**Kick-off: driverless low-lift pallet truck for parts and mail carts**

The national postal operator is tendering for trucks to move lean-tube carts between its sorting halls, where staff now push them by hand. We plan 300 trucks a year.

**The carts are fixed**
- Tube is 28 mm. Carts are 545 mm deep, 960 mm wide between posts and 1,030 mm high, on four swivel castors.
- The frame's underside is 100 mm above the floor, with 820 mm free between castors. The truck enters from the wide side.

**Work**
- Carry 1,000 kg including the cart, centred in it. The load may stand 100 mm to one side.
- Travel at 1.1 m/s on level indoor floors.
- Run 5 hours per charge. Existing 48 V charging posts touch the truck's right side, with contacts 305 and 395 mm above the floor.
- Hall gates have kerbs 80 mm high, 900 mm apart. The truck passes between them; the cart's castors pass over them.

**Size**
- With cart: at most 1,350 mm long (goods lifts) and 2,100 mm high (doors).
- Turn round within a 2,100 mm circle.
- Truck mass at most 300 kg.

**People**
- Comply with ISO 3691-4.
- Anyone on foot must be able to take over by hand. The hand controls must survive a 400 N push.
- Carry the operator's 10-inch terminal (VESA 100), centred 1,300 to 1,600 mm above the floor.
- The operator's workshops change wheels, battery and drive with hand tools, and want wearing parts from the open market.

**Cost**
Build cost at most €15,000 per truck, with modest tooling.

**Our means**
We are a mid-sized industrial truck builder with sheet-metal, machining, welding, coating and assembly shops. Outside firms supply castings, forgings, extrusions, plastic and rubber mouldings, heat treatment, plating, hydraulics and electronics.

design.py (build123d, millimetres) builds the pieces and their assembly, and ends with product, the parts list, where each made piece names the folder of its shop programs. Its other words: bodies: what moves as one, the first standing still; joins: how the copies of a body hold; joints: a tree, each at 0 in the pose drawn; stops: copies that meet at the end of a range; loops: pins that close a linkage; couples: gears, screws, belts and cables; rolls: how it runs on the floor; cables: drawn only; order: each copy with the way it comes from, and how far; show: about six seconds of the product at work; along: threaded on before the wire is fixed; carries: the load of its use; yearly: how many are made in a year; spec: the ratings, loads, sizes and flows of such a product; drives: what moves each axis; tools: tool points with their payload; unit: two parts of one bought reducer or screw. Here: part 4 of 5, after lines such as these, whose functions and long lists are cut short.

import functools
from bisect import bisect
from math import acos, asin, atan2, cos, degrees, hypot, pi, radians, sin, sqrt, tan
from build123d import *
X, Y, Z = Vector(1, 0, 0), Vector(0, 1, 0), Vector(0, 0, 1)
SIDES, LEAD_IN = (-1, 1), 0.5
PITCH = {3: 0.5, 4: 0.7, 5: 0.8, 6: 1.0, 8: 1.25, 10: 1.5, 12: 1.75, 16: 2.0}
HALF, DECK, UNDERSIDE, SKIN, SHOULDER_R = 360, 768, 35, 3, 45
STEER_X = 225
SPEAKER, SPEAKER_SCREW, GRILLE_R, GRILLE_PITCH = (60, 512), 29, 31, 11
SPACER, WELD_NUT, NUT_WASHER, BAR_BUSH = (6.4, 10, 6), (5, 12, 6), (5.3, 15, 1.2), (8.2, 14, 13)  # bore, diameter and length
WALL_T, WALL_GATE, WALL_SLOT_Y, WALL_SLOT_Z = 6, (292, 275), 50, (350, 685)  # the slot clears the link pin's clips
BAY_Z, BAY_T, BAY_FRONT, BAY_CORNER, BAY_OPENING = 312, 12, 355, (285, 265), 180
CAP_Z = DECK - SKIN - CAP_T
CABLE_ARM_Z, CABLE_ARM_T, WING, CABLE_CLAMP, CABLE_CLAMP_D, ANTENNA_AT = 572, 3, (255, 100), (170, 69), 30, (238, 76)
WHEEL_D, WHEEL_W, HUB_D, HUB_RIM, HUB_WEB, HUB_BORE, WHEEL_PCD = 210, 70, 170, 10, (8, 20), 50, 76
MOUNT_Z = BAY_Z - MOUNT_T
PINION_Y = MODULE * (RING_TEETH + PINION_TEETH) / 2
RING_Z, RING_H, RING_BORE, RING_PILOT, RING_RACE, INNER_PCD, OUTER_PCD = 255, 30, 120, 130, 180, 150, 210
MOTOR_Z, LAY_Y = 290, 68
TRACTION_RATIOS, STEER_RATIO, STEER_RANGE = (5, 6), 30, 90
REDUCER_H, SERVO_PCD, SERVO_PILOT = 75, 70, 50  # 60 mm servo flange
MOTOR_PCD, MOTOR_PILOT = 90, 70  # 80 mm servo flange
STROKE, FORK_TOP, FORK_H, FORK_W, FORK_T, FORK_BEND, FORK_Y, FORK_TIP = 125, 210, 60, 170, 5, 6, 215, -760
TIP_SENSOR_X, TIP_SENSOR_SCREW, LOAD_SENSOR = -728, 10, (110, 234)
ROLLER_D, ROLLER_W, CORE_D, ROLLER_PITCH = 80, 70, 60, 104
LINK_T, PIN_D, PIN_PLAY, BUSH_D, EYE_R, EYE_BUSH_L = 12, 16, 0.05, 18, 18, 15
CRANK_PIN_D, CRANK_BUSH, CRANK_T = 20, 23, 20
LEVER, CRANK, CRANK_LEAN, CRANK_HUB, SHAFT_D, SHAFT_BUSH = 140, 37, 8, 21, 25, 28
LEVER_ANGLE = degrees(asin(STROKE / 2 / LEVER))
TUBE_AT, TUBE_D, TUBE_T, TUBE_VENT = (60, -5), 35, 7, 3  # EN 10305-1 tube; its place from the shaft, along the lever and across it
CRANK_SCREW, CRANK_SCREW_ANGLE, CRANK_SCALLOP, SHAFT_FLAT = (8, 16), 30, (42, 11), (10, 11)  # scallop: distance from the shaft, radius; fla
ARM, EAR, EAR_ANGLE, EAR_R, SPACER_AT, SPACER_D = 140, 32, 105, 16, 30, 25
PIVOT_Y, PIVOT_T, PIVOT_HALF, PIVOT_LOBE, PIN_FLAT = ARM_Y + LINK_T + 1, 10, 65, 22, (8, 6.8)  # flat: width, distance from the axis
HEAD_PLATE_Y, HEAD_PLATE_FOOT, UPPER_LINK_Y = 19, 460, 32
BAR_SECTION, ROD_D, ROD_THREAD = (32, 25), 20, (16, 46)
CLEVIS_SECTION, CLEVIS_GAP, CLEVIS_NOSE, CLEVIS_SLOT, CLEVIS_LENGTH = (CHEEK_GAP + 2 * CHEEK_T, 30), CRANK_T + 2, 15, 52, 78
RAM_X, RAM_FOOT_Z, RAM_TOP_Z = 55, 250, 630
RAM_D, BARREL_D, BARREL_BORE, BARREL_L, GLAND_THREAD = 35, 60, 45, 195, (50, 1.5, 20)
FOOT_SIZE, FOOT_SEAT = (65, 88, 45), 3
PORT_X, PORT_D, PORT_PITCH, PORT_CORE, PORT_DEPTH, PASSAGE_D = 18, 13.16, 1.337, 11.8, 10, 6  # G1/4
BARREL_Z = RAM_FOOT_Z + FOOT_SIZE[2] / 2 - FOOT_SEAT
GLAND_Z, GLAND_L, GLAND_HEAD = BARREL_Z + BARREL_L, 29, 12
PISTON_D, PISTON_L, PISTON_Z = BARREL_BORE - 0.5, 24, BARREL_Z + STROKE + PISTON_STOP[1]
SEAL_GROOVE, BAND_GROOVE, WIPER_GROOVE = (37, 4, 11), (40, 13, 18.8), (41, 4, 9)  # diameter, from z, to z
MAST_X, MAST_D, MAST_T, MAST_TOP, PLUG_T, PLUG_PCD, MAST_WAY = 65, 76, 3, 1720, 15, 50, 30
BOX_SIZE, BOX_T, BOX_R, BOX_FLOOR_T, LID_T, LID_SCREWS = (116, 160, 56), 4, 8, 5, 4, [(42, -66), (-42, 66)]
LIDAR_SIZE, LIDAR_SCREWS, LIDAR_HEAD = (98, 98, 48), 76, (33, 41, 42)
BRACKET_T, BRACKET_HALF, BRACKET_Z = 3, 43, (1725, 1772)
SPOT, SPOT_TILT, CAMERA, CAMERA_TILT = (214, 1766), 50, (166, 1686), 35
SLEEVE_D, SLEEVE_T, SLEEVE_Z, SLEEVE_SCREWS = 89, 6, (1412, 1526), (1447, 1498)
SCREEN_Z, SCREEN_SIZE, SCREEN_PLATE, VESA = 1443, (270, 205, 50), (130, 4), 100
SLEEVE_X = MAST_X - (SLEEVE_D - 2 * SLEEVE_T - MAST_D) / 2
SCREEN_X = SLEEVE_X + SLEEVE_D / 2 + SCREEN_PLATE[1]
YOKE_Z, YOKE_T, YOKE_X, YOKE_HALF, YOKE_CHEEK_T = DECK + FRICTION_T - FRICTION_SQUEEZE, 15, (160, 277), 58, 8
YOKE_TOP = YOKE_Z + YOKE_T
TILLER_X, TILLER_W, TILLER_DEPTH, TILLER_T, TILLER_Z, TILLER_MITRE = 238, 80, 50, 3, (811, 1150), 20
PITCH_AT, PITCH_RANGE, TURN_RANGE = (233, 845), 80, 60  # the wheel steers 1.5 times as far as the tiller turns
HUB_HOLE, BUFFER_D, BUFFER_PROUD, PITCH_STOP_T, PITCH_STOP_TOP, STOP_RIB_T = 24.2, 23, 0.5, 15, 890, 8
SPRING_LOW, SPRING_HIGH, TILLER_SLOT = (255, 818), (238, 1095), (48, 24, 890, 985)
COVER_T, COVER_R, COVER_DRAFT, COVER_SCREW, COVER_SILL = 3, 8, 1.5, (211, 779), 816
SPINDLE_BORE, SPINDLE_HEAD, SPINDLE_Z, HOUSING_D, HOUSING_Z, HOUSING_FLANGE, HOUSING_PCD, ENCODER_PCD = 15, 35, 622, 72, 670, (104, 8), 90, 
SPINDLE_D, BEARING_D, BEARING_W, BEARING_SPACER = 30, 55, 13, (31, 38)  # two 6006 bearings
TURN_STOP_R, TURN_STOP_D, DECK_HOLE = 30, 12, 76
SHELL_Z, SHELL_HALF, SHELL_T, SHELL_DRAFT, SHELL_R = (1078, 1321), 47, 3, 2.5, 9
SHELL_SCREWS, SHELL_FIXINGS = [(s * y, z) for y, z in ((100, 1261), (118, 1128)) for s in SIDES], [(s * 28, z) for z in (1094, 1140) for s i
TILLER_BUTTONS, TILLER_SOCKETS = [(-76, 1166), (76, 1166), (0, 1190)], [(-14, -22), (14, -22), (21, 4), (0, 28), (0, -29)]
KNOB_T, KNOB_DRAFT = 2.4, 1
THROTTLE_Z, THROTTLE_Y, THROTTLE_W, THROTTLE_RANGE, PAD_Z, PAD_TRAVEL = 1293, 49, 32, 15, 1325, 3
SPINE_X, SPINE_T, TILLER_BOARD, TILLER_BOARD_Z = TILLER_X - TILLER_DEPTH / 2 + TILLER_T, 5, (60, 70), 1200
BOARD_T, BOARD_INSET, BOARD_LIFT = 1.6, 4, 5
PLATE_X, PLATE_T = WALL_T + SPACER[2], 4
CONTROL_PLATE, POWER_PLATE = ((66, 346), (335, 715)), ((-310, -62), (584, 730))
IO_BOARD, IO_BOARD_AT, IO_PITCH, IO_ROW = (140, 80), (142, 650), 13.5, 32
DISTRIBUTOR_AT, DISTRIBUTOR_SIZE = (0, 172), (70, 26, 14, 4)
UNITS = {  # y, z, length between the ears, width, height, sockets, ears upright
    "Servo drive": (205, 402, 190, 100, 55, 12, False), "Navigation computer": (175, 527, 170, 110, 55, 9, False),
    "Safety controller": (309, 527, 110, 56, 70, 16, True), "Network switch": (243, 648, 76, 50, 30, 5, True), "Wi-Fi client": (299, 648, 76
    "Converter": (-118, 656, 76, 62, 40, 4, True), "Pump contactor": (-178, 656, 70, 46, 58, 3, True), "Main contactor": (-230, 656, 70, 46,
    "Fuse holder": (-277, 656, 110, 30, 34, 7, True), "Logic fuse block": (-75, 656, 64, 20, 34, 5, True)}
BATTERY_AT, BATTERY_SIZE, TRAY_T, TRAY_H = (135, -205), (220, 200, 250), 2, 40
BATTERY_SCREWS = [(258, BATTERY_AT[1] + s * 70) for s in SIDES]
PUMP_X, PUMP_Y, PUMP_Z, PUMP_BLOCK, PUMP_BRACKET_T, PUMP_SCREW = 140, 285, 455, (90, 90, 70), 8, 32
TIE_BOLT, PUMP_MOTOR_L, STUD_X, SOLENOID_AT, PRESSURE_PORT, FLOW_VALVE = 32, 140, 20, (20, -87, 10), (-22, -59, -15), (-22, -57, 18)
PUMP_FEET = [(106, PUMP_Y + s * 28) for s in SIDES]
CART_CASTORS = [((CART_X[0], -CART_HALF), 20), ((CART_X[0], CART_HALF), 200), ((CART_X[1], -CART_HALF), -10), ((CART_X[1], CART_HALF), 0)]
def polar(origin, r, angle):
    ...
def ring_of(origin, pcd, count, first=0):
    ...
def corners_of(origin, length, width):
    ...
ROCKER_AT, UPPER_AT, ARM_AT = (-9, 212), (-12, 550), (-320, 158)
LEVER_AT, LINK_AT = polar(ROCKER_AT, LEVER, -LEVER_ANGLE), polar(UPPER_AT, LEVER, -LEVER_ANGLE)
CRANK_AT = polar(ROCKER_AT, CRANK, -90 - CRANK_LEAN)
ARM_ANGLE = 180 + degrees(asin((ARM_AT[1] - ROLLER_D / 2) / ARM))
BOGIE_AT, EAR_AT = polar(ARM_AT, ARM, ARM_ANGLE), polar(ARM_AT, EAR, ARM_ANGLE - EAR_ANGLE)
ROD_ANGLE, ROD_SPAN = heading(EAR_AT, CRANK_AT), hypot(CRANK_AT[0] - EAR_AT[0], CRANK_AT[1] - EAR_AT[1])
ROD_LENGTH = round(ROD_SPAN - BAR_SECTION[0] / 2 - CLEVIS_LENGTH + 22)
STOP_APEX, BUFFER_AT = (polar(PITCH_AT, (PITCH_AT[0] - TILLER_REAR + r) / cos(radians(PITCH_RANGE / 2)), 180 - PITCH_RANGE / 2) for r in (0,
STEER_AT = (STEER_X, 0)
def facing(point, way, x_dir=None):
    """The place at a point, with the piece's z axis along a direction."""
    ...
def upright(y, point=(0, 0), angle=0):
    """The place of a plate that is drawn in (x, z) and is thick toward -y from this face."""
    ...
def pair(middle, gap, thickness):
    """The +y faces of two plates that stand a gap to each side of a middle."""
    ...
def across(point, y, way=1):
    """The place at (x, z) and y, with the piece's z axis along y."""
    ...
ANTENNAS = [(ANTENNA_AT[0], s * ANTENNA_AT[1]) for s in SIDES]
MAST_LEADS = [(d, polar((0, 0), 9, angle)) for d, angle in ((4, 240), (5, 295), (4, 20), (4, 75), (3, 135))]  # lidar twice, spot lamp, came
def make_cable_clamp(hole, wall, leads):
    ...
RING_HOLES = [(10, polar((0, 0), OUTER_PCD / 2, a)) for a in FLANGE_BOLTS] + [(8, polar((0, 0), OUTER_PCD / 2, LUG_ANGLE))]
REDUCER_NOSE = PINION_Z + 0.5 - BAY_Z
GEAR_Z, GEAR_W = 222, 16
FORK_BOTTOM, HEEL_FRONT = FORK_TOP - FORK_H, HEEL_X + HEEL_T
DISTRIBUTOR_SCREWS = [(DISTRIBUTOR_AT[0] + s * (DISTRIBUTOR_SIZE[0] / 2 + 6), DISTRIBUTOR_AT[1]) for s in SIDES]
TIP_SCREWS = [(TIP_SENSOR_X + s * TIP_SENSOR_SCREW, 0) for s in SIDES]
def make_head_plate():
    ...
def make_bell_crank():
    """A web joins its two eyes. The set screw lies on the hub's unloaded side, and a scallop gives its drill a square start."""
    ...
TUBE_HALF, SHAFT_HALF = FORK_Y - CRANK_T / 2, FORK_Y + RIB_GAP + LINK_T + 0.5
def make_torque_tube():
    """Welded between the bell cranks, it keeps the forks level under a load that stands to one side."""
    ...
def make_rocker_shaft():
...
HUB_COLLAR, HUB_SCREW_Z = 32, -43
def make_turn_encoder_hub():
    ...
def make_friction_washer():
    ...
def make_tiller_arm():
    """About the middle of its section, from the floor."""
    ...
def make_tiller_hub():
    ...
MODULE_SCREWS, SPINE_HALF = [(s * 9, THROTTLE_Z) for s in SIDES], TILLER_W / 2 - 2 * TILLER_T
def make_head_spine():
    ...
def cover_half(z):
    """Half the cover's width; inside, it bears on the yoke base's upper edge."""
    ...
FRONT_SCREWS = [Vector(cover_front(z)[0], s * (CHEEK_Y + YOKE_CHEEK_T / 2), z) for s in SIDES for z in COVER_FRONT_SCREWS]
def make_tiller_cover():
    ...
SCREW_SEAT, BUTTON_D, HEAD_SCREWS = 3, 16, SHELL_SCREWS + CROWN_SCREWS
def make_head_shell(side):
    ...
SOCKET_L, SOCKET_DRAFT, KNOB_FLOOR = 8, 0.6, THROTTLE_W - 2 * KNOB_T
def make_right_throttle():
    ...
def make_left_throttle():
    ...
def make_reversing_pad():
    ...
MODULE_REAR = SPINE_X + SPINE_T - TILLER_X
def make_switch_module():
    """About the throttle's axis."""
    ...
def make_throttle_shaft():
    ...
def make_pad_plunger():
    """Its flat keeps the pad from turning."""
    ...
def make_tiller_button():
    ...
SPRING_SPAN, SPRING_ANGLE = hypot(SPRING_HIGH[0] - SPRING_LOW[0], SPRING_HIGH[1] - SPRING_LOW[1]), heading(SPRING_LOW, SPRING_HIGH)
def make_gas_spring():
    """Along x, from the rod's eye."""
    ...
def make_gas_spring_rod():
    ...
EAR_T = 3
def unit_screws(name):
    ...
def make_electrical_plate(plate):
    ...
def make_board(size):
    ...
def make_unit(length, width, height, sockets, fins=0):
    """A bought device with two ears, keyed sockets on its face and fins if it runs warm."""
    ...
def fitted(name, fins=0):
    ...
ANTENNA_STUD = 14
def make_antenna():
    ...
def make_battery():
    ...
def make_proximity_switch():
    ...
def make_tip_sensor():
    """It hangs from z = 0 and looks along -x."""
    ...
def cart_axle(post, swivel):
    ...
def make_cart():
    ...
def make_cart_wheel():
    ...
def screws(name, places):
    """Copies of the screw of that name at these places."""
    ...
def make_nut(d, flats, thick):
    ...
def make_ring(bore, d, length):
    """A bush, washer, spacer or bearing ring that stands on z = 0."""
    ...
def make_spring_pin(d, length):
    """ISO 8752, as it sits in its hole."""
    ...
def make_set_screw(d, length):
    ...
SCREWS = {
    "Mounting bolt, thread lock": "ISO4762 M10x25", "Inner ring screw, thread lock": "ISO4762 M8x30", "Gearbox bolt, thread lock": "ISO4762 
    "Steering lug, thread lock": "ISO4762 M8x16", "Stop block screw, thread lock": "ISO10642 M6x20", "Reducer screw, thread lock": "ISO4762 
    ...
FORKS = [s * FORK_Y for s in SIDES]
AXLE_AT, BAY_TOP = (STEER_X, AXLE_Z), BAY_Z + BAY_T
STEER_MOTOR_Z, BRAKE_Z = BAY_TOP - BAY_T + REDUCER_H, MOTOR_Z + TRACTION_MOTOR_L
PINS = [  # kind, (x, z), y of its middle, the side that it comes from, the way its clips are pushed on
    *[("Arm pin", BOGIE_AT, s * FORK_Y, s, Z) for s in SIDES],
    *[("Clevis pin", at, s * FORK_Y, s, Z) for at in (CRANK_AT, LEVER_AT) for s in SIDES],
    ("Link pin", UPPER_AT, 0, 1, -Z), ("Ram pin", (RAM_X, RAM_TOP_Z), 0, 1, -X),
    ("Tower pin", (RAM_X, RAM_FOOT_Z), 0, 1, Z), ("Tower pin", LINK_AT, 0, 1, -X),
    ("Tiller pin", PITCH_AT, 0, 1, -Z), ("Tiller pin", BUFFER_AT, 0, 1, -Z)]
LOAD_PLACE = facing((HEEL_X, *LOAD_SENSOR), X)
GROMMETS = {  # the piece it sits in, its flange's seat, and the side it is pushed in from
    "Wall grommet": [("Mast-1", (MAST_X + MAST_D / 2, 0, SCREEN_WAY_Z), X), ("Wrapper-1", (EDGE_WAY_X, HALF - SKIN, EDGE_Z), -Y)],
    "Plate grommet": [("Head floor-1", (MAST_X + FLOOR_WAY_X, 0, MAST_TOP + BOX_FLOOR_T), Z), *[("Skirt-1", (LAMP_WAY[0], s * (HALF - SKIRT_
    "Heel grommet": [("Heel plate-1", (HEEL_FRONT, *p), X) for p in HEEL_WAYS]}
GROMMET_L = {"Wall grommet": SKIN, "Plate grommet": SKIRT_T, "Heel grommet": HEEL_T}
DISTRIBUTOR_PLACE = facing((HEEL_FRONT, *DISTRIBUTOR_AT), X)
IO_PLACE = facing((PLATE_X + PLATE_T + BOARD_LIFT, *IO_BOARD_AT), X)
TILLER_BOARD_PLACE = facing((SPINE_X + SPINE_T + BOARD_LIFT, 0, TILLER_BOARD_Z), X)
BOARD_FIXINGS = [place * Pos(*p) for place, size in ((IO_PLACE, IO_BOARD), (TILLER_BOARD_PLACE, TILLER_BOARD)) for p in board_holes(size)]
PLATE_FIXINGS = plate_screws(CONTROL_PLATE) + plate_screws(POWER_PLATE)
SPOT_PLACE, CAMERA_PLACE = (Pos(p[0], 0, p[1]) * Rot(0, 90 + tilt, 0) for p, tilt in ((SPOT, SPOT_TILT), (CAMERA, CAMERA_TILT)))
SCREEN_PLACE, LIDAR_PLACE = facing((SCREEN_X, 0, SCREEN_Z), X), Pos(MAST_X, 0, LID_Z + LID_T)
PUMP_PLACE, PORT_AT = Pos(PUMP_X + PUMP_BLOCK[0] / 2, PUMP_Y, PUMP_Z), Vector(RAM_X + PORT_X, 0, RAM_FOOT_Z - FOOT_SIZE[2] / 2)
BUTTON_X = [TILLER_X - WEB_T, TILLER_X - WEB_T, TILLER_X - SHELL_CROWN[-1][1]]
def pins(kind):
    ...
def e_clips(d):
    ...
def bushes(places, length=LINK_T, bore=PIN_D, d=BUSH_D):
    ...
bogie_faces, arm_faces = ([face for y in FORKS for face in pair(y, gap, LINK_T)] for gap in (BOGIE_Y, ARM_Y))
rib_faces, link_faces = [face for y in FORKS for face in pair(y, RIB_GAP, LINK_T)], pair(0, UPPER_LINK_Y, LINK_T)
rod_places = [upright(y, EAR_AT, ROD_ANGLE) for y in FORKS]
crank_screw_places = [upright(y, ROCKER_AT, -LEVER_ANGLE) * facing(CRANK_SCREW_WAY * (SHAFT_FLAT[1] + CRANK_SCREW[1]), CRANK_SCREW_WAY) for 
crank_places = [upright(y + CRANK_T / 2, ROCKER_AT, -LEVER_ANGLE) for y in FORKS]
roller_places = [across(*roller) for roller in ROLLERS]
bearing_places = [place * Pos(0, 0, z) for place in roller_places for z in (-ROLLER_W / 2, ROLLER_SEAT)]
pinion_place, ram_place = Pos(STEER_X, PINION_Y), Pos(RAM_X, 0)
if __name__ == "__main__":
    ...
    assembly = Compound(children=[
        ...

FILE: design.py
        *[upright(y) * make_head_plate() for y in pair(0, HEAD_PLATE_Y, LINK_T)],  # Head plate
        *[Pos(TIP_SENSOR_X, y, FORK_TOP - FORK_T) * make_tip_sensor() for y in FORKS],  # Tip sensor
        *screws("Tip screw, thread lock", [Pos(x, y, FORK_TOP) for y in FORKS for x, _ in TIP_SCREWS]),  # Tip screw, thread lock
        LOAD_PLACE * make_proximity_switch(),  # Load sensor-1
        DISTRIBUTOR_PLACE * make_unit(*DISTRIBUTOR_SIZE),  # Sensor distributor-1
        *screws("Distributor screw", [facing((HEEL_FRONT + EAR_T, *p), X) for p in DISTRIBUTOR_SCREWS]),  # Distributor screw
        upright(0, ROCKER_AT, CRANK_SCREW_ANGLE + 90 - LEVER_ANGLE) * make_rocker_shaft(),  # Rocker shaft-1
        *[place * make_bell_crank() for place in crank_places],  # Bell crank
        upright(0, ROCKER_AT, -LEVER_ANGLE) * Pos(*TUBE_AT) * make_torque_tube(),  # Torque tube-1
        *[place * make_set_screw(*CRANK_SCREW) for place in crank_screw_places],  # Crank set screw, thread lock
        *[across(ROCKER_AT, s * SHAFT_HALF, s) * make_ring(8.4, 35, 2.5) for s in SIDES],  # Shaft washer
        *screws("Shaft screw, thread lock", [across(ROCKER_AT, s * (SHAFT_HALF + 2.5), s) for s in SIDES]),  # Shaft screw, thread lock
        *bushes([upright(y, ROCKER_AT) for y in rib_faces], LINK_T, SHAFT_D, SHAFT_BUSH),  # Shaft bush
        *bushes([upright(y + CRANK_T / 2, p) for y in FORKS for p in (CRANK_AT, LEVER_AT)], CRANK_T, CRANK_PIN_D, CRANK_BUSH),  # Crank bush
        *[upright(y, UPPER_AT, -LEVER_ANGLE) * make_upper_link() for y in link_faces],  # Upper link
        *bushes([upright(y, p) for y in link_faces for p in (UPPER_AT, LINK_AT)]),  # Link bush
        *[place * make_rod_eye() for place in rod_places],  # Rod eye
        *bushes([upright(face, EAR_AT) for y in FORKS for face in pair(y, EYE_LENGTH / 2 - EYE_BUSH_L, EYE_BUSH_L)], EYE_BUSH_L),  # Eye bush
        *[place * facing((BAR_SECTION[0] / 2, 0, 0), X) * make_push_rod() for place in rod_places],  # Push rod
        *[place * facing((ROD_SPAN - CLEVIS_LENGTH, 0, 0), -X, Z) * make_nut(16, 24, 8) for place in rod_places],  # Rod nut
        *[place * Pos(ROD_SPAN, 0) * make_clevis() for place in rod_places],  # Clevis
        *[upright(y, ARM_AT, ARM_ANGLE) * make_arm_plate() for y in arm_faces],  # Arm plate
        *[upright(y, polar(ARM_AT, SPACER_AT, ARM_ANGLE)) * make_arm_spacer() for y in FORKS],  # Arm spacer
        *bushes([upright(y, ARM_AT) for y in arm_faces]),  # Arm bush
        *[upright(y, BOGIE_AT) * make_bogie_plate() for y in bogie_faces],  # Bogie plate
        *bushes([upright(y, BOGIE_AT) for y in bogie_faces]),  # Bogie bush
        *[place * make_roller_axle() for place in roller_places],  # Roller axle

        *[facing((BOGIE_AT[0] + s * (ROLLER_PITCH / 2 + AXLE_END / 2 + 8), y - LINK_T / 2, BOGIE_AT[1]), s * X) * make_set_screw(5, 8) for y in bogie_faces for s in SIDES],  # Axle set screw, thread lock
        *[place * make_roller_core() for place in roller_places],  # Roller core
        *[place * make_roller_tread() for place in roller_places],  # Roller tread
        *[place * make_ring(20, 28.6, 14) for place in bearing_places],  # Roller bearing inner
        *[place * make_ring(29.2, 47, 14) for place in bearing_places],  # Roller bearing outer
        *[upright(y, ARM_AT) * make_fork_pin() for y in FORKS],  # Fork pin
        *[facing((ARM_AT[0], y + s * PIN_SCREW_Y, ARM_AT[1] - PIN_FLAT[1] - 12), -Z) * make_set_screw(5, 12) for y in FORKS for s in SIDES],  # Pin set screw, thread lock
        *[upright(y, EAR_AT) * make_ear_pin() for y in FORKS],  # Ear pin
        *[upright(y, ARM_AT, ARM_ANGLE) * facing(EAR_WAY * (EAR + (PIN_D - PIN_PLAY) / 2 + 8) + Z * LINK_T / 2, EAR_WAY) * make_set_screw(5, 8) for y in arm_faces],  # Ear set screw, thread lock
        *pins("Arm pin"),  # Arm pin
        *pins("Clevis pin"),  # Clevis pin
        *pins("Link pin"),  # Link pin
        *pins("Ram pin"),  # Ram pin
        *pins("Tower pin"),  # Tower pin
        *pins("Tiller pin"),  # Tiller pin
        *e_clips(PIN_D),  # E-clip
        *e_clips(CRANK_PIN_D),  # Clevis clip
        ram_place * Pos(0, 0, RAM_FOOT_Z) * make_ram_foot(),  # Ram foot-1
        ram_place * Pos(0, 0, BARREL_Z) * make_ram_barrel(),  # Ram barrel-1
        ram_place * Pos(0, 0, GLAND_Z) * make_ram_gland(),  # Ram gland-1
        ram_place * Pos(0, 0, PISTON_Z) * make_piston_rod(),  # Piston rod-1
        ram_place * Pos(0, 0, PISTON_Z) * make_lip_seal(SEAL_GROOVE, BARREL_BORE),  # Piston seal-1
        ram_place * Pos(0, 0, PISTON_Z + BAND_GROOVE[1]) * make_ring(BAND_GROOVE[0], BARREL_BORE - 0.06, 5.6),  # Guide band-1
        ram_place * Pos(0, 0, GLAND_Z) * make_lip_seal(WIPER_GROOVE, RAM_D),  # Rod wiper-1
        facing(PORT_AT, -Z) * make_port_fitting(),  # Port fitting-1
        Pos(PUMP_X, PUMP_Y, BAY_TOP) * make_pump_bracket(),  # Pump bracket-1
        *screws("Pump foot screw, thread lock", [Pos(*p, BAY_TOP + PUMP_BRACKET_T) for p in PUMP_FEET]),  # Pump foot screw, thread lock
        PUMP_PLACE * make_pump_block(),  # Pump and valve block-1
        PUMP_PLACE * Pos(0, 0, PUMP_BLOCK[2] / 2) * make_pump_motor(),  # Pump motor-1
        PUMP_PLACE * Pos(0, 0, -PUMP_BLOCK[2] / 2) * make_oil_tank(),  # Oil tank-1
        *screws("Tie bolt", [PUMP_PLACE * Pos(0, s * TIE_BOLT, PUMP_BLOCK[2] / 2 + PUMP_MOTOR_L) for s in SIDES]),  # Tie bolt
        *screws("Pump screw, thread lock", [facing((PUMP_X + PUMP_BLOCK[0], PUMP_Y + s * PUMP_SCREW, PUMP_Z), X) for s in SIDES]),  # Pump screw, thread lock

        Pos(MAST_X, 0, MAST_FOOT) * make_mast(),  # Mast-1
        *[Pos(MAST_X, 0, z) * make_mast_plug() for z in (MAST_FOOT, MAST_TOP - PLUG_T)],  # Mast plug
        *screws("Mast screw, thread lock", [facing((MAST_X + x, y, CAP_Z), -Z) for x, y in PLUG_SCREWS]),  # Mast screw, thread lock
        Pos(MAST_X, 0, MAST_TOP) * make_head_box(),  # Head box-1
        Pos(MAST_X, 0, MAST_TOP) * make_head_floor(),  # Head floor-1
        *screws("Head screw, thread lock", [Pos(MAST_X + x, y, MAST_TOP + BOX_FLOOR_T) for x, y in PLUG_SCREWS]),  # Head screw, thread lock
        Pos(MAST_X, 0, MAST_TOP + BOX_FLOOR_T) * make_cable_clamp(MAST_WAY, BOX_FLOOR_T, MAST_LEADS),  # Mast cable clamp-1
        Pos(MAST_X, 0, LID_Z) * make_head_lid(),  # Head lid-1
        *screws("Lid screw", [Pos(MAST_X + x, y, LID_Z + LID_T) for x, y in LID_SCREWS]),  # Lid screw
        LIDAR_PLACE * make_lidar(),  # Navigation lidar-1
        LIDAR_PLACE * Pos(0, 0, LIDAR_SIZE[2]) * make_lidar_window(),  # Lidar window-1
        *screws("Lidar screw, thread lock", [facing((*p, LID_Z), -Z) for p in corners_of((MAST_X, 0), LIDAR_SCREWS, LIDAR_SCREWS)]),  # Lidar screw, thread lock
        Location() * make_sensor_bracket(),  # Sensor bracket-1
        *screws("Bracket screw, thread lock", [facing((BOX_FRONT + BRACKET_T, *p), X) for p in BRACKET_SCREWS]),  # Bracket screw, thread lock
        SPOT_PLACE * make_spot_lamp(),  # Spot lamp-1
        SPOT_PLACE * make_spot_lens(),  # Spot lens-1
        CAMERA_PLACE * make_camera(),  # 3D camera-1
        *screws("Tilt screw, thread lock", [across(p, s * (BRACKET_HALF + BRACKET_T), s) for p in (SPOT, CAMERA) for s in SIDES]),  # Tilt screw, thread lock
        Pos(SLEEVE_X, 0, SLEEVE_Z[0]) * make_screen_sleeve(),  # Screen sleeve-1
        *screws("Sleeve screw, thread lock", [facing((MAST_X - MAST_D / 2 - 10, 0, z), -X) for z in SLEEVE_SCREWS]),  # Sleeve screw, thread lock
        SCREEN_PLACE * Pos(0, 0, -SCREEN_PLATE[1]) * make_screen_plate(),  # Screen plate-1
        SCREEN_PLACE * make_screen_case(),  # Touchscreen-1
        SCREEN_PLACE * make_screen_frame(),  # Touchscreen frame-1
        SCREEN_PLACE * make_screen_glass(),  # Touchscreen glass-1
        *screws("Screen screw", [facing((SCREEN_X - SCREEN_PLATE[1], *p), -X) for p in corners_of((0, SCREEN_Z), VESA, VESA)]),  # Screen screw

        Pos(*STEER_AT, HOUSING_Z) * make_spindle_housing(),  # Spindle housing-1
        *screws("Housing screw, thread lock", [facing((*p, CAP_Z - HOUSING_FLANGE[1]), -Z) for p in ring_of(STEER_AT, HOUSING_PCD, 4, 45)]),  # Housing screw, thread lock
        *[Pos(*STEER_AT, z) * make_ring(SPINDLE_D, 41, BEARING_W) for z in BEARING_SEATS],  # Spindle bearing inner
        *[Pos(*STEER_AT, z) * make_ring(41.6, BEARING_D, BEARING_W) for z in BEARING_SEATS],  # Spindle bearing outer
        Pos(*STEER_AT, HOUSING_Z + BEARING_W) * make_bearing_spacer(),  # Bearing spacer-1
        Pos(*STEER_AT, SPINDLE_Z) * make_spindle(),  # Tiller spindle-1
        Pos(*STEER_AT, HOUSING_Z - NUT_T) * make_lock_nut(),  # Spindle nut, thread lock-1
        Pos(*STEER_AT, HOUSING_Z) * make_turn_encoder(),  # Tiller encoder-1
        Pos(*STEER_AT, HOUSING_Z) * make_turn_encoder_hub(),  # Tiller encoder hub-1
        facing((STEER_X + SPINDLE_TAIL / 2 + 6, 0, HOUSING_Z + HUB_SCREW_Z), X) * make_set_screw(4, 6),  # Hub set screw, thread lock-1
        *screws("Encoder screw", [facing((*p, HOUSING_Z - 5), -Z) for p in ring_of(STEER_AT, ENCODER_PCD, 2)]),  # Encoder screw
        Pos(*STEER_AT, DECK) * make_friction_washer(),  # Friction washer-1
        Pos(0, 0, YOKE_Z) * make_yoke_base(),  # Yoke base-1
        *[upright(y) * make_yoke_cheek() for y in pair(0, CHEEK_Y, YOKE_CHEEK_T)],  # Yoke cheek
        *[upright(y) * make_tiller_stop() for y in pair(0, PITCH_STOP_Y, PITCH_STOP_T)],  # Tiller stop
        *[upright(y) * make_spring_lug() for y in pair(0, LUG_GAP, LUG_T)],  # Spring lug
        Pos(*TURN_PIN, YOKE_TOP - 30) * make_spring_pin(TURN_STOP_D, 30),  # Turn stop-1
        across(BUFFER_AT, 1 - PITCH_STOP_Y) * make_ring(PIN_D - 0.4, BUFFER_D, 2 * PITCH_STOP_Y - 2),  # Tiller buffer-1
        Location() * make_tiller_cover(),  # Tiller cover-1
        *screws("Cover screw, nylon patch", [across(COVER_SCREW, s * cover_half(COVER_SCREW[1] - 4), s) for s in SIDES]),  # Cover screw, nylon patch
        *screws("Cover front screw, nylon patch", [facing(point, COVER_WAY) for point in FRONT_SCREWS]),  # Cover front screw, nylon patch
        Pos(TILLER_X, 0) * make_tiller_arm(),  # Tiller arm-1
        *[upright(y) * make_stop_rib() for y in pair(0, PITCH_STOP_Y, STOP_RIB_T)],  # Stop rib
        across(PITCH_AT, 0) * make_tiller_hub(),  # Tiller hub-1
        *bushes([upright(y, PITCH_AT) for y in pair(0, TILLER_W / 2 + 0.5 - LINK_T, LINK_T)]),  # Tiller bush
        upright(0, SPRING_LOW, SPRING_ANGLE) * make_gas_spring(),  # Gas spring-1
        upright(0, SPRING_LOW, SPRING_ANGLE) * make_gas_spring_rod(),  # Gas spring rod-1
        across(SPRING_LOW, -12) * make_spring_pin(8, 24),  # Lower spring pin-1
        across(SPRING_HIGH, -TILLER_W / 2) * make_spring_pin(8, TILLER_W),  # Upper spring pin-1
        *[across(SPRING_HIGH, s * LUG_GAP, s) * make_ring(8.3, 12, 32) for s in SIDES],  # Spring spacer
        Plane.YZ.offset(SPINE_X).location * make_head_spine(),  # Head spine-1
        Pos(TILLER_X, 0) * make_head_shell(1),  # Front shell-1
        Pos(TILLER_X, 0) * make_head_shell(-1),  # Rear shell-1
        *screws("Shell screw", [facing((TILLER_X + SCREW_SEAT, *p), X) for p in HEAD_SCREWS]),  # Shell screw
        *screws("Shell fixing, nylon patch", [facing((TILLER_X - TILLER_DEPTH / 2 - 3, *p), -X) for p in SHELL_FIXINGS]),  # Shell fixing, nylon patch
        *[facing((x, *p), -X) * make_tiller_button() for x, p in zip(BUTTON_X, TILLER_BUTTONS)],  # Tiller button
        *[facing((x + SHELL_T + play, *p), X) * make_nut(BUTTON_D, 18, 3) for x, p, play in zip(BUTTON_X, TILLER_BUTTONS, (0, 0, 0.4))],  # Button nut
        Pos(TILLER_X, 0, THROTTLE_Z) * make_switch_module(),  # Throttle module-1
        upright(0, (TILLER_X, THROTTLE_Z)) * make_throttle_shaft(),  # Throttle shaft-1
        Pos(TILLER_X, 0, THROTTLE_Z) * make_pad_plunger(),  # Reversing plunger-1
        *screws("Module screw, nylon patch", [facing((SPINE_X, *p), -X) for p in MODULE_SCREWS]),  # Module screw, nylon patch
        upright(-THROTTLE_Y, (TILLER_X, THROTTLE_Z)) * make_right_throttle(),  # Right throttle-1
        upright(THROTTLE_Y, (TILLER_X, THROTTLE_Z)) * make_left_throttle(),  # Left throttle-1
        *screws("Throttle screw, nylon patch", [across((TILLER_X, THROTTLE_Z), s * (THROTTLE_Y + KNOB_FLOOR + KNOB_T), s) for s in SIDES]),  # Throttle screw, nylon patch
        Pos(TILLER_X, 0, PAD_Z) * make_reversing_pad(),  # Reversing pad-1

        Plane.YZ.offset(PLATE_X).location * make_electrical_plate(CONTROL_PLATE),  # Control plate-1
        Plane.YZ.offset(PLATE_X).location * make_electrical_plate(POWER_PLATE),  # Power plate-1
        *[facing((WALL_T, *p), X) * make_ring(*SPACER) for p in PLATE_FIXINGS],  # Plate spacer
        *screws("Plate screw, thread lock", [facing((PLATE_X + PLATE_T, *p), X) for p in PLATE_FIXINGS]),  # Plate screw, thread lock
        fitted("Servo drive", 16),  # Servo drive-1
        fitted("Navigation computer", 14),  # Navigation computer-1
        fitted("Safety controller"),  # Safety controller-1
        fitted("Network switch"),  # Network switch-1
        fitted("Wi-Fi client"),  # Wi-Fi client-1
        *[Pos(*p, CABLE_ARM_Z + CABLE_ARM_T) * make_antenna() for p in ANTENNAS],  # Antenna
        *[Pos(*p, CABLE_ARM_Z - 6) * make_nut(12, 18, 6) for p in ANTENNAS],  # Antenna nut
        fitted("Converter", 7),  # Converter-1
        fitted("Pump contactor"),  # Pump contactor-1
        fitted("Main contactor"),  # Main contactor-1
        fitted("Fuse holder"),  # Fuse holder-1
        fitted("Logic fuse block"),  # Logic fuse block-1
        *screws("Unit screw", [facing((PLATE_X + PLATE_T + EAR_T, *p), X) for name in UNITS for p in unit_screws(name)]),  # Unit screw
        IO_PLACE * make_board(IO_BOARD),  # IO board-1
        TILLER_BOARD_PLACE * make_board(TILLER_BOARD),  # Tiller board-1
        *[place * Pos(0, 0, -BOARD_LIFT) * make_ring(3.2, 6, BOARD_LIFT) for place in BOARD_FIXINGS],  # Board spacer
        *screws("Board screw", [place * Pos(0, 0, BOARD_T) for place in BOARD_FIXINGS]),  # Board screw
        Pos(*BATTERY_AT, BAY_TOP + TRAY_T) * make_battery(),  # Battery-1
        *screws("Battery screw, thread lock", [Pos(*p, BAY_TOP + TRAY_T + 4) for p in BATTERY_SCREWS]),  # Battery screw, thread lock

        Location() * make_cart(),  # Cart-1
        *[cart_axle(*castor) * across((0, 0), 0) * make_cart_wheel() for castor in CART_CASTORS],  # Cart wheel
    ])


# ---------------------------------------------------------------- The product

def n(name, *numbers):
    """The names of these copies of a piece."""
    return [f"{name}-{k}" for k in numbers]


def each(name, count, first=1):
    return n(name, *range(first, first + count))


def one(*names):
    return [f"{name}-1" for name in names]


def thread(d, start, way, length, male=False, pitch=None):
    start = Vector(start)
    return {"male": male, "d": d, "pitch": pitch or PITCH[d], "from": list(start), "to": list(start + way * length)}


def made(material, finish, *names, **more):
    return {name: {"folder": name.lower().replace(" ", "_"), "material": material, "finish": finish, **more} for name in names}


def bought(title, finish, grams, material="steel", **more):
    return {"bought": title, "finish": finish, "material": material, "grams": grams, **more}


def put(copies, way=None, travel=None, **more):
    return {"put": [copies] if isinstance(copies, str) else copies, **({"from": list(way), "travel": travel} if way else {}), **more}


def group(name, *moves):
    return {"group": name, "steps": list(moves)}


def from_the_front(rise):
    """In under the tower cap, and up."""
    return [[0, 0, -rise], [160, 0, 0]]


def xz(point, y=0):
    return [point[0], y, point[1]]


def hinge(name, on, moves, at, axis=Y, **more):
    return {"name": name, "type": "hinge", "on": on, "moves": moves, "at": list(at), "axis": list(axis), **more}


def slide(name, on, moves, at, axis, travel, **more):
    return {"name": name, "type": "slide", "on": on, "moves": moves, "at": list(at), "axis": list(axis), "range": travel, **more}


def clips(*numbers):
    """The clips on these pins of PINS."""
    kinds = ["E-clip" if pin_d(name) == PIN_D else "Clevis clip" for name, *_ in PINS]
    return [c for k in numbers for c in each(kinds[k - 1], 2, 2 * kinds[:k].count(kinds[k - 1]) - 1)]


def pin_steps(*numbers):
    """These pins of PINS go in, and their clips after them."""
    moves = []
    for k in numbers:
        name, _, _, side, way = PINS[k - 1]
        moves += [put(f"{name}-{[p[0] for p in PINS[:k]].count(name)}", side * Y, PIN_GRIPS[name] + 10), put(clips(k), -way, 20)]
    return moves


DARK, BLACK, ZINC = "#2a2b2e paint", "#232326 plastic", "zinc steel"
S235, S355 = "mild steel S235", "structural steel S355"
TRACTION_MOTOR = "servo motor 48 V 750 W 3000 rpm 2.4 N m, 80 flange, with 4 N m spring-applied brake, hand release and encoder"
STEERING_MOTOR = "servo motor 48 V 200 W 3000 rpm 0.64 N m, 60 flange, with multi-turn absolute encoder"
GEARBOX, REDUCER = "helical-bevel wheel gearbox 30:1, 200 N m, 800 kg", "planetary reducer 30:1, 60 flange, 40 N m"
SLEWING, CASTOR_UNIT = "four-point slewing bearing 120 x 255 with pilots, sealed, outer gear m2.5 z100", "sprung swivel castor 80 x 30, polyurethane"
POWER_PACK = "hydraulic power pack 48 V 800 W with thermal switch, 2 l/min, 0.6 l tank, relief 100 bar, check valve, 24 V lowering solenoid and pressure-compensated 2 l/min lowering valve"
LIDAR, SCANNER_UNIT, SCREEN = "navigation lidar 360 degrees 24 V 8 W", "safety-rated laser scanner 270 degrees, 60 x 60 x 86, switched warning and stop fields, 24 V 4 W", "10 inch touchscreen 24 V 8 W"
STOP_UNIT, SPOT_UNIT, WIFI = "emergency stop button 22 mm, 2 NC", "blue LED spot lamp 24 V 6 W", "Wi-Fi client 24 V 3 W with two antenna sockets"
GAS_SPRING, MODULE_UNIT, ENCODER = "gas spring 6/15, 400 N, 60 stroke, long ends", "spring-centred Hall throttle 3.3 V with NO + NC reversing switch", "hollow-shaft absolute encoder 20 mm, 24 V, CAN"
DRIVE_WHEEL, ROLLER = "polyurethane drive wheel 210 x 70, four bolts", "polyurethane pallet truck roller 80 x 70 for 6204 bearings"
CART, SPINDLE_BEARING = "lean-tube cart 545 x 960 on four castors", "deep-groove ball bearing 6006-2RS, 30 x 55 x 13"
PANEL_THREAD, SENSOR_THREAD = [thread(22, (0, 0, 0), -Z, 16, True, 1)], [thread(12, (0, 0, 0), Z, 30, True, 1)]
HANDS = {"right": 0, "left": 1}

pieces = {
    **made(S235, DARK, "Wrapper", "Skirt", "Rear wall", "Bay plate", "Tower plate", "Tower cap", "Cheek", "Corner plate", "Bumper carrier", "Battery tray", "Pump bracket", "Cable arm", "Control plate", "Power plate"),
    **made(S235, DARK, "Scanner shelf", "Cable duct", "Stop rib"), **made(S235, ZINC, "Bearing spacer"),
    **made(S235, DARK, "Mast", "Mast plug", "Head box", "Head floor", "Head lid", "Sensor bracket", "Screen sleeve", "Screen plate", "Tiller arm", "Head spine"),
    **made(S355, DARK, "Heel plate", "Fork", "Fork nose", "Pivot plate", "Heel rib", "Head plate", "Bell crank", "Torque tube", "Upper link", "Arm plate", "Arm spacer", "Bogie plate"),
    **made(S355, DARK, "Yoke base", "Yoke cheek", "Tiller stop", "Spring lug", "Tiller spindle", "Tiller hub"), **made(S355, DARK, "Ram foot", threads=[thread(PORT_D, (PORT_X, 0, -FOOT_SIZE[2] / 2), Z, PORT_DEPTH, False, PORT_PITCH)]),
    **made(S355, DARK, "Ram barrel", threads=[thread(GLAND_THREAD[0], (0, 0, BARREL_L), -Z, GLAND_THREAD[2], False, GLAND_THREAD[1])]),
    **made(S355, ZINC, "Rod eye", "Mounting plate", "Stop block"),
    **made(S355, ZINC, "Push rod", threads=[thread(ROD_THREAD[0], (0, 0, ROD_LENGTH), -Z, ROD_THREAD[1] - 4, True)]),
    **made("steel C45", ZINC, "Clevis", threads=[thread(ROD_THREAD[0], (-CLEVIS_LENGTH, 0, 0), X, CLEVIS_LENGTH - CLEVIS_SLOT)]),
    **made("steel C45", ZINC, "Roller axle"), **made("steel C45", "chrome", "Piston rod"),
    **made("aluminium 7075-T6", "aluminium", "Ram gland", threads=[thread(GLAND_THREAD[0], (0, 0, GLAND_RELIEF[1]), -Z, 15, True, GLAND_THREAD[1])]),
    **made("alloy steel 42CrMo4", ZINC, "Rocker shaft", "Fork pin", "Ear pin", "Arm pin", "Tower pin", "Tiller pin", "Link pin", "Ram pin"),  # bar sold quenched and tempered, 750 MPa yield; the ear pin bears 390
    **made("alloy steel 42CrMo4", "blackened steel", "Clevis pin"),
    **made("case-hardening steel 16MnCr5", "blackened steel", "Pinion"),
    **made("aluminium 6061-T6", "aluminium", "Spindle housing"), **made("aluminium 5052-H32", "aluminium", "Data plate"),
    **made("ABS", "#128a98 paint", "Hood"), **made("PA6-GF30", BLACK, "Front shell", "Rear shell"), **made("ABS", BLACK, "Tiller cover"),
    **made("ABS", "#f0a020 plastic", "Right throttle", "Left throttle"), **made("ABS", "#a02838 plastic", "Reversing pad"),
    **made("acetal (POM)", "#2f9a48 plastic", "Charging block"), **made("copper", "copper", "Charging bar"), **made("felt", "black felt", "Friction washer"),
    **made("FR4", "green", "IO board", "Tiller board"),
    "Wheel hub": bought(DRIVE_WHEEL, "grey paint", 3900, "cast iron"), "Drive tyre": bought(DRIVE_WHEEL, "#b82020 plastic", 1000, "polyurethane"),
    "Roller core": bought(ROLLER, "steel", 690), "Roller tread": bought(ROLLER, "#a08a60 plastic", 180, "polyurethane"),
    "Traction motor stator": bought(TRACTION_MOTOR, "black paint", 2100), "Traction motor rotor": bought(TRACTION_MOTOR, "steel", 850),
    "Traction brake": bought(TRACTION_MOTOR, "steel", 850), "Traction encoder": bought(TRACTION_MOTOR, BLACK, 120, "ABS"),
    "Steering motor stator": bought(STEERING_MOTOR, "black paint", 800), "Steering motor rotor": bought(STEERING_MOTOR, "steel", 300), "Steering encoder": bought(STEERING_MOTOR, BLACK, 120, "ABS"),
    "Gearbox": bought(GEARBOX, "grey paint", 11500, "cast iron", threads=[thread(5, (*p, MOTOR_Z), -Z, 14) for p in ring_of((0, 0), MOTOR_PCD, 4, 45)]),
    "Gearbox input": bought(GEARBOX, "steel", 250), "Gearbox layshaft": bought(GEARBOX, "steel", 1300),
    "Gearbox output": bought(GEARBOX, "steel", 2800, threads=[thread(10, (*p, HUB_WEB[1]), Z, 16) for p in ring_of((0, 0), WHEEL_PCD, 4, 45)]),
    "Steering reducer": bought(REDUCER, "aluminium", 700, "aluminium", threads=[t for p in ring_of((0, 0), SERVO_PCD, 4, 45) for t in (thread(5, p, Z, 14), thread(4, (*p, REDUCER_H), -Z, 12))]),
    "Reducer output": bought(REDUCER, "steel", 300, threads=[thread(5, (0, 0, REDUCER_NOSE), Z, 16)]), "Reducer input": bought(REDUCER, "steel", 150),
    "Slewing bearing inner ring": bought(SLEWING, "steel", 4100, threads=[thread(8, (*p, MOUNT_Z - RING_Z), -Z, 22) for p in ring_of((0, 0), INNER_PCD, 6)]),
    "Slewing bearing gear ring": bought(SLEWING, "steel", 5200, threads=[thread(d, p, Z, RING_H) for d, p in RING_HOLES]),
    "Castor plate": bought(CASTOR_UNIT, ZINC, 650), "Castor fork": bought(CASTOR_UNIT, ZINC, 900), "Castor wheel": bought(CASTOR_UNIT, "#b82020 plastic", 350, "polyurethane"),
    "Pump and valve block": bought(POWER_PACK, "aluminium", 2200, "aluminium", threads=[thread(6, (0, s * TIE_BOLT, PUMP_BLOCK[2] / 2), -Z, 14) for s in SIDES]),
    "Pump motor": bought(POWER_PACK, "black paint", 3600), "Oil tank": bought(POWER_PACK, "white plastic", 700, "HDPE"),
    "Piston seal": bought("polyurethane piston seal 45 x 37 x 6.6", "blue rubber", 4, "TPU"), "Guide band": bought("PTFE guide tape 5.6 x 2.5, cut to length", "bronze", 5, "PTFE"), "Rod wiper": bought("wiper 35 x 41 x 5", "black rubber", 2, "rubber NBR"),
    "Port fitting": bought("hydraulic straight fitting G1/4 with bonded seal and hose burst valve, 4 l/min", ZINC, 35, threads=[thread(PORT_D, (0, 0, 0), -Z, 7, True, PORT_PITCH)]),
    "Battery": bought("lithium iron phosphate battery 48 V 23 Ah with protection, thermistor, CAN and switched charge port", "#30507a paint", 15000),
    "Servo drive": bought("dual servo drive 48 V 50 A peak, key input for logic and precharge, safe torque off, brake output, encoder outputs, CAN", "aluminium", 1100, "aluminium"),
    "Navigation computer": bought("navigation computer 24 V 25 W with inertial sensor", "dark grey paint", 1200, "aluminium"),
    "Safety controller": bought("programmable safety controller 24 V 5 W, two-channel inputs, speed monitor, delayed outputs, CAN", "yellow plastic", 400, "PC"), "Network switch": bought("Ethernet switch 24 V 2 W, four ports with passive power over Ethernet", "blue paint", 200, "aluminium"),
    "Wi-Fi client": bought(WIFI, "grey plastic", 150, "ABS"), "Antenna": bought("Wi-Fi rod antenna, M12x1 stud, with coaxial lead", BLACK, 20, "ABS", threads=[thread(12, (0, 0, 0), -Z, ANTENNA_STUD, True, 1)]),
    "Antenna nut": {"bought": "ISO4035 M12x1"}, "Converter": bought("DC converter 48 V to 24 V 10 A", "aluminium", 350, "aluminium"),
    "Pump contactor": bought("DC contactor 48 V 60 A, 24 V coil with diode", BLACK, 250, "PBT"), "Main contactor": bought("DC contactor 48 V 100 A, 24 V coil with diode", BLACK, 300, "PBT"),
    "Fuse holder": bought("fuse holder 58 V with 80 A main, 30 A pump, 30 A charge and 10 A logic fuses", BLACK, 160, "PBT"), "Logic fuse block": bought("fuse block 32 V with four 3 A blade fuses", BLACK, 45, "PBT"),
    "Navigation lidar": bought(LIDAR, "#e4e4e0 paint", 620, "aluminium", threads=[thread(5, p, Z, 10) for p in corners_of((0, 0), LIDAR_SCREWS, LIDAR_SCREWS)]), "Lidar window": bought(LIDAR, "#15151a plastic", 110, "PC"),
    "Safety scanner": bought(SCANNER_UNIT, BLACK, 210, "PC"), "Scanner window": bought(SCANNER_UNIT, "#15151a plastic", 40, "PC"),
    "Spot lamp": bought(SPOT_UNIT, "black paint", 320, "aluminium", threads=[thread(6, (0, s * BRACKET_HALF, 0), -s * Y, 12) for s in SIDES]), "Spot lens": bought(SPOT_UNIT, "#2878ff plastic", 35, "PC"),
    "3D camera": bought("3D depth camera 24 V 4 W", "black paint", 150, "aluminium", threads=[thread(6, (0, s * BRACKET_HALF, 0), -s * Y, 12) for s in SIDES]),
    "Touchscreen": bought(SCREEN, "#34353a paint", 1000, "aluminium", threads=[thread(4, p, Z, 10) for p in corners_of((0, 0), VESA, VESA)]),
    "Touchscreen frame": bought(SCREEN, "aluminium", 150, "aluminium"), "Touchscreen glass": bought(SCREEN, "#f2f0e6 plastic", 250, "glass"),
    "Stop button": bought(STOP_UNIT, "yellow plastic", 35, "PA6", threads=PANEL_THREAD), "Stop mushroom": bought(STOP_UNIT, "#d02028 plastic", 15, "PA6"),
    "Start button": bought("push button 22 mm", "#b4c060 plastic", 25, "PA6", threads=PANEL_THREAD), "Key switch": bought("key switch 22 mm 48 V 10 A with key", "chrome", 70, "zinc", threads=PANEL_THREAD),
    "Reset button": bought("push button 22 mm with legend plate", "aluminium", 30, "aluminium", threads=PANEL_THREAD), "Service socket": bought("USB panel socket 22 mm with cap", BLACK, 20, "PA6", threads=PANEL_THREAD),
    "Buzzer": bought("flashing buzzer 22 mm 24 V", "light grey plastic", 30, "ABS", threads=PANEL_THREAD), "Panel nut": bought("panel nut M22x1", BLACK, 2, "PA6", threads=[thread(22, (0, 0, 0), Z, 5, False, 1)]),
    "Speaker": bought("voice speaker 8 ohm 5 W", "#101012 paint", 110, threads=[thread(4, (s * SPEAKER_SCREW, -s * SPEAKER_SCREW, 0), Z, 6) for s in SIDES]),
    "Corner lamp": bought("self-adhesive LED strip in a silicone sleeve 14 x 5, red and green, 24 V 2 W", "#ff3828 plastic", 16, "silicone"),
    "Safety edge": bought("contact safety edge 30 mm, cut to length", "#2c2d30 rubber", 800, "rubber EPDM"), "Antistatic strap": bought("antistatic strap 20 x 157 with eyelet", "black rubber", 15, "rubber"),
    "Proximity switch": bought("inductive proximity switch M12x1, flush, 4 mm, 24 V", "nickel", 20, "brass", threads=SENSOR_THREAD),
    "Interlock switch": bought("inductive safety switch M12x1, two channels, 4 mm, 24 V", "nickel", 20, "brass", threads=SENSOR_THREAD),
    "Load sensor": bought("photoelectric sensor M12x1 with background suppression, set to 60 mm, 24 V", "nickel", 20, "brass", threads=SENSOR_THREAD), "Switch nut": {"bought": "ISO4035 M12x1"},
    "Tip sensor": bought("photoelectric sensor 24 V", BLACK, 25, "zinc", threads=[thread(4, (s * TIP_SENSOR_SCREW, 0, 0), -Z, 10) for s in SIDES]),
    "Sensor distributor": bought("sensor distributor, four M8 sockets, 24 V", "yellow plastic", 60, "PBT"),
    "Cable clamp": bought("split strain-relief grommet for three cables, 30 mm hole", "black rubber", 9, "rubber EPDM"), "Hose grommet": bought("open grommet 37 x 42", "black rubber", 5, "rubber NBR"),
    "Mast cable clamp": bought("split strain-relief grommet for five cables, 30 mm hole", "black rubber", 9, "rubber EPDM"), "Bay grommet": bought("open grommet 19 x 24", "black rubber", 3, "rubber NBR"),
    "Tower grommet": bought("open oblong grommet 82 x 40", "black rubber", 7, "rubber NBR"), "P-clip": bought("P-clip for 5 mm cable", BLACK, 0.5, "PA6"),
    "Insulating bush": bought("insulating spacer 8.2 x 14 x 13", "white plastic", 1.5, "PA6"), "Ring lug": bought("insulated ring lug M5, 6 mm2", "yellow plastic", 2.5, "copper"),
    "Tiller button": bought("push button 16 mm", "dark grey plastic", 6, "PA6", threads=[thread(BUTTON_D, (0, 0, 0), -Z, 12, True, 1)]),
    "Button nut": bought("panel nut M16x1", BLACK, 1, "PA6", threads=[thread(BUTTON_D, (0, 0, 0), Z, 3, False, 1)]),
    **{name: bought(f"push-in cable grommet 6.5 x 10 x {length}", "black rubber", 1, "rubber EPDM") for name, length in GROMMET_L.items()},
    "Tiller encoder": bought(ENCODER, "aluminium", 130, "aluminium"), "Tiller encoder hub": bought(ENCODER, "steel", 70, threads=[thread(4, (HUB_COLLAR / 2, 0, HUB_SCREW_Z), -X, 6)]), "Hub set screw, thread lock": {"bought": "ISO4026 M4x6"},

    "Throttle module": bought(MODULE_UNIT, BLACK, 70, "zinc", threads=[thread(4, (MODULE_REAR, y, 0), X, 9) for y, z in MODULE_SCREWS]),
    "Throttle shaft": bought(MODULE_UNIT, "steel", 95, threads=[thread(4, (0, 0, s * (THROTTLE_Y + KNOB_FLOOR)), -s * Z, 10) for s in SIDES]), "Reversing plunger": bought(MODULE_UNIT, "aluminium", 13, "aluminium"),
    "Gas spring": bought(GAS_SPRING, "black paint", 110), "Gas spring rod": bought(GAS_SPRING, "chrome", 45), "Tiller buffer": bought("rubber sleeve 16 x 23 x 50", "black rubber", 13, "rubber NR"),
    "Spindle nut, thread lock": bought("bearing lock nut KM6, M30x1.5", "steel", 40, threads=[thread(SPINDLE_D, (0, 0, 0), Z, NUT_T, False, 1.5)]),
    **{f"Roller bearing {ring}": {"bought": "BEARING 6204"} for ring in ("inner", "outer")}, "Spindle bearing inner": bought(SPINDLE_BEARING, "steel", 45), "Spindle bearing outer": bought(SPINDLE_BEARING, "steel", 75),
    **{f"{place} bush": bought("PTFE-lined bronze bush 16 x 18 x 12", "bronze", 5, "bronze") for place in ("Link", "Arm", "Bogie", "Tiller")},
    **{f"{place} bush": bought(f"PTFE-lined bronze bush {size}", "bronze", grams, "bronze") for place, size, grams in (("Eye", "16 x 18 x 15", 6), ("Crank", "20 x 23 x 20", 16), ("Shaft", "25 x 28 x 12", 12))},
    "E-clip": {"bought": "DIN6799 12"}, "Rod nut": {"bought": "ISO4035 M16"}, "Pin set screw, thread lock": {"bought": "ISO4026 M5x12"}, "Ear set screw, thread lock": {"bought": "ISO4026 M5x8"},
    "Clevis clip": bought("E-clip DIN 6799 15", "blackened steel", 3.4, "spring steel"), "Axle set screw, thread lock": {"bought": "ISO4026 M5x8"}, "Crank set screw, thread lock": {"bought": "ISO4026 M8x16"}, "Mounting dowel": {"bought": "ISO2338 8x20"},
    "Spring spacer": bought("spacer 8.3 x 12 x 32", ZINC, 15),
    **{name: bought(f"spring pin ISO 8752 {size}", "blackened steel", grams, "spring steel") for name, size, grams in (("Turn stop", "12 x 30", 17), ("Lower spring pin", "8 x 24", 6), ("Upper spring pin", "8 x 80", 19))},
    "Pinion washer": bought("large washer 5.3 x 25 x 2", ZINC, 7), "Shaft washer": bought("large washer 8.4 x 35 x 2.5", ZINC, 17),
    "Hood screw sleeve": bought("spacer 6.2 x 7.7 x 3.2", ZINC, 0.4), "Bar screw sleeve": bought("spacer 5.3 x 8 x 21", "brass", 5, "brass"),
    "Bar washer": {"bought": "ISO7089 M5"}, "Charger washer": bought("large washer ISO 7093 M5", "blackened steel", 1.5), "Weld nut": bought("round weld nut M5, 12 x 6", DARK, 4.5, threads=[thread(5, (0, 0, 0), Z, WELD_NUT[2])]),
    "Plate spacer": bought("spacer 6.4 x 10 x 6", ZINC, 2), "Board spacer": bought("spacer 3.2 x 6 x 5", "brass", 1, "brass"),
    **{name: {"bought": size, **({"finish": "blackened steel"} if size.startswith(("ISO7380", "ISO10642")) and not name.startswith("Cover") or name in ("Charger screw, thread lock", "Lid screw", "Sleeve screw, thread lock", "Bracket screw, thread lock") else {})} for name, size in SCREWS.items()},
    "Cart": bought(CART, "#d4d6d8 paint", 11000, "aluminium", prop=True), "Cart wheel": bought(CART, "#a83038 plastic", 150, "polyurethane", prop=True),
}
pieces["Tiller spindle"]["threads"] = [thread(SPINDLE_D, (0, 0, SPINDLE_THREAD[0]), Z, SPINDLE_THREAD[1] - SPINDLE_THREAD[0], True, 1.5)]

bodies = {
    "frame": one("Rear wall"),
    "drive unit": one("Slewing bearing gear ring", "Steering lug, thread lock", "Gearbox", "Traction motor stator", "Traction brake", "Traction encoder") + each("Gearbox bolt, thread lock", 5) + each("Traction motor screw, thread lock", 4),
    "drive wheel": one("Gearbox output", "Wheel hub", "Drive tyre") + each("Wheel bolt, thread lock", 4),
    "layshaft": one("Gearbox layshaft"), "traction rotor": one("Traction motor rotor", "Gearbox input"),
    "pinion": one("Pinion", "Reducer output", "Pinion washer", "Pinion screw, thread lock"), "steering rotor": one("Steering motor rotor", "Reducer input"),
    "ram": one("Ram foot", "Ram barrel", "Ram gland", "Rod wiper", "Port fitting"), "piston": one("Piston rod", "Piston seal", "Guide band"),
    "forks": one("Heel plate", "Link pin", "Ram pin", "Sensor distributor", "Load sensor", "P-clip", "P-clip screw, thread lock", "Cart") + [c for name in ("Fork", "Fork nose", "Head plate", "Tip sensor", "Fork pin", "Distributor screw") for c in each(name, 2)]
    + [c for name in ("Pivot plate", "Pin set screw, thread lock", "Heel rib", "Cable duct", "Shaft bush", "Tip screw, thread lock", "Cart wheel") for c in each(name, 4)] + clips(7, 8) + ["Switch nut-6", *each("Heel grommet", 2)],
    "rocker": one("Rocker shaft", "Torque tube") + [c for name in ("Bell crank", "Crank set screw, thread lock", "Shaft washer", "Shaft screw, thread lock") for c in each(name, 2)] + each("Crank bush", 4),
    "yoke": one("Yoke base", "Tiller spindle", "Spindle nut, thread lock", "Tiller encoder hub", "Hub set screw, thread lock", "Turn stop", "Tiller buffer", "Tiller cover", "Lower spring pin", "Bearing spacer")
    + each("Cover front screw, nylon patch", 4) + [c for name in ("Yoke cheek", "Tiller stop", "Spring lug", "Spindle bearing inner", "Cover screw, nylon patch", "Tiller pin") for c in each(name, 2)] + clips(11, 12),
    "tiller": one("Tiller arm", "Tiller hub", "Head spine", "Front shell", "Rear shell", "Upper spring pin", "Throttle module", "Tiller board") + each("Shell screw", 6) + each("Tiller button", 3) + each("Button nut", 3)
    + [c for name in ("Tiller bush", "Stop rib", "Spring spacer", "Module screw, nylon patch") for c in each(name, 2)] + each("Shell fixing, nylon patch", 4) + each("Board spacer", 4, 5) + each("Board screw", 4, 5) + ["Interlock switch-1", "Switch nut-5"],
    "gas spring": one("Gas spring"), "gas spring rod": one("Gas spring rod"), "throttle": one("Throttle shaft", "Right throttle", "Left throttle") + each("Throttle screw, nylon patch", 2), "reversing pad": one("Reversing plunger", "Reversing pad"),
}
joints = [
    hinge("steering", "frame", "drive unit", (*STEER_AT, RING_Z + RING_H / 2), Z, range=[-STEER_RANGE, STEER_RANGE]),
    hinge("traction", "drive unit", "drive wheel", xz(AXLE_AT, LAY_Y)),
    hinge("layshaft", "drive unit", "layshaft", (STEER_X, LAY_Y, GEAR_Z), Z), hinge("traction rotor", "drive unit", "traction rotor", (*STEER_AT, MOTOR_Z), Z),
    hinge("pinion", "frame", "pinion", (STEER_X, PINION_Y, BAY_Z), Z), hinge("steering rotor", "frame", "steering rotor", (STEER_X, PINION_Y, STEER_MOTOR_Z), Z),
    hinge("ram foot", "frame", "ram", (RAM_X, 0, RAM_FOOT_Z)), slide("lift", "ram", "piston", (RAM_X, 0, GLAND_Z), Z, [-STROKE, 0]),
    hinge("ram head", "piston", "forks", (RAM_X, 0, RAM_TOP_Z)), hinge("rocker", "forks", "rocker", xz(ROCKER_AT)),
    hinge("tiller turn", "frame", "yoke", (*STEER_AT, (HOUSING_Z + CAP_Z) / 2), Z, range=[-TURN_RANGE, TURN_RANGE], holds_by=["Friction washer-1", "Yoke base-1"]),
    hinge("tiller pitch", "yoke", "tiller", xz(PITCH_AT), range=[0, PITCH_RANGE], holds_by="hand"),
    hinge("spring eye", "tiller", "gas spring", xz(SPRING_HIGH)),
    slide("gas spring", "gas spring", "gas spring rod", xz(polar(SPRING_LOW, SPRING_SPAN - 150, SPRING_ANGLE)), xz(polar((0, 0), 1, SPRING_ANGLE)), [0, 50]),  # it is fitted 10 into its stroke, and the tiller takes 43 more
    hinge("throttle", "tiller", "throttle", (TILLER_X, 0, THROTTLE_Z), range=[-THROTTLE_RANGE, THROTTLE_RANGE], holds_by="hand"),
    slide("reversing pad", "tiller", "reversing pad", (TILLER_X, 0, PAD_Z), Z, [-PAD_TRAVEL, 0], holds_by="hand"),
]
loops = [{"between": ["rocker", "frame"], "at": xz(LEVER_AT, FORK_Y), "axis": list(Y)}, {"between": ["gas spring rod", "yoke"], "at": xz(SPRING_LOW), "axis": list(Y)}]
wheels = [["traction", "Drive tyre-1"]]
joins = [  # MAG fillet welds
    *[["Rear wall-1", c, "weld"] for c in one("Wrapper", "Bay plate", "Tower cap") + each("Tower plate", 2)], *[["Bay plate-1", c, "weld"] for c in one("Battery tray") + each("Cheek", 4) + each("Tower plate", 2)],
    *[["Tower cap-1", c, "weld"] for c in each("Tower plate", 2)], *[["Wrapper-1", c, "weld"] for c in one("Tower cap", "Bay plate", "Bumper carrier") + each("Weld nut", 2)],
    *[["Skirt-1", c, "weld"] for c in one("Wrapper", "Bumper carrier") + each("Cheek", 4) + each("Corner plate", 2) + each("Scanner shelf", 2)],
    ["Corner plate-1", "Cheek-1", "weld"], ["Corner plate-2", "Cheek-4", "weld"],
    *[["Heel plate-1", c, "weld"] for c in each("Fork", 2) + each("Heel rib", 4) + each("Head plate", 2)],
    *[["Mast-1", c, "weld"] for c in each("Mast plug", 2)], ["Head box-1", "Head floor-1", "weld"], ["Screen sleeve-1", "Screen plate-1", "weld"], ["Ram foot-1", "Ram barrel-1", "weld"],
    *[["Yoke base-1", c, "weld"] for c in one("Tiller spindle") + each("Yoke cheek", 2) + each("Spring lug", 2)], *[["Tiller arm-1", c, "weld"] for c in one("Tiller hub", "Head spine") + each("Stop rib", 2)],
    *[[f"Yoke cheek-{k}", f"Tiller stop-{k}", "weld"] for k in (1, 2)],
    ["Traction motor rotor-1", "Gearbox input-1", "press"], ["Steering motor rotor-1", "Reducer input-1", "press"],  # keyed push fits that the motors' flange screws keep together
    *[["Cart-1", c, "rests"] for c in each("Fork", 2)], ["Tiller buffer-1", "Tiller pin-2", "press"],
    ["Oil tank-1", "Pump and valve block-1", "press"],  # it comes pushed over the spigot's O-ring and held by its band
    ["Safety edge-1", "Bumper carrier-1", "clamp"], ["Data plate-1", "Wrapper-1", "glue"], ["Friction washer-1", "Wrapper-1", "glue"],
    *[[c, "Skirt-1", "glue"] for c in each("Corner lamp", 2)],  # by their adhesive backs
    *[[c, "Spindle housing-1", "press"] for c in each("Spindle bearing outer", 2)], *[[c, "Mounting plate-1", "press"] for c in each("Mounting dowel", 2)],
    *[[f"Clevis clip-{k}", f"Clevis pin-{(k + 1) // 2}", "snap"] for k in range(1, 9)],
    ["Turn stop-1", "Yoke base-1", "press"], ["Lower spring pin-1", "Spring lug-1", "press"], ["Upper spring pin-1", "Tiller arm-1", "press"], *[[c, "Tiller hub-1", "press"] for c in each("Tiller bush", 2)],
    *[[f"{name}-{k}", seat, "press"] for name, seats in GROMMETS.items() for k, (seat, *_) in enumerate(seats, 1)], ["Cable clamp-1", "Cable arm-1", "press"], ["Hose grommet-1", "Bay plate-1", "press"], ["Reversing pad-1", "Reversing plunger-1", "glue"],
    *[[c, "Bay plate-1", "press"] for c in each("Bay grommet", 3)], *[[f"Tower grommet-{k}", f"Tower plate-{k}", "press"] for k in (1, 2)], ["Mast cable clamp-1", "Head floor-1", "press"],
    *[[f"{bush} bush-{k}", f"{seat}-{k}", "press"] for bush, seat in (("Shaft", "Heel rib"), ("Arm", "Arm plate"), ("Bogie", "Bogie plate")) for k in range(1, 5)],
    *[[f"{bush} bush-{k}", f"{seat}-{(k + 1) // 2}", "press"] for bush, seat in (("Crank", "Bell crank"), ("Link", "Upper link"), ("Eye", "Rod eye")) for k in range(1, 5)],
]
fork_groups = []
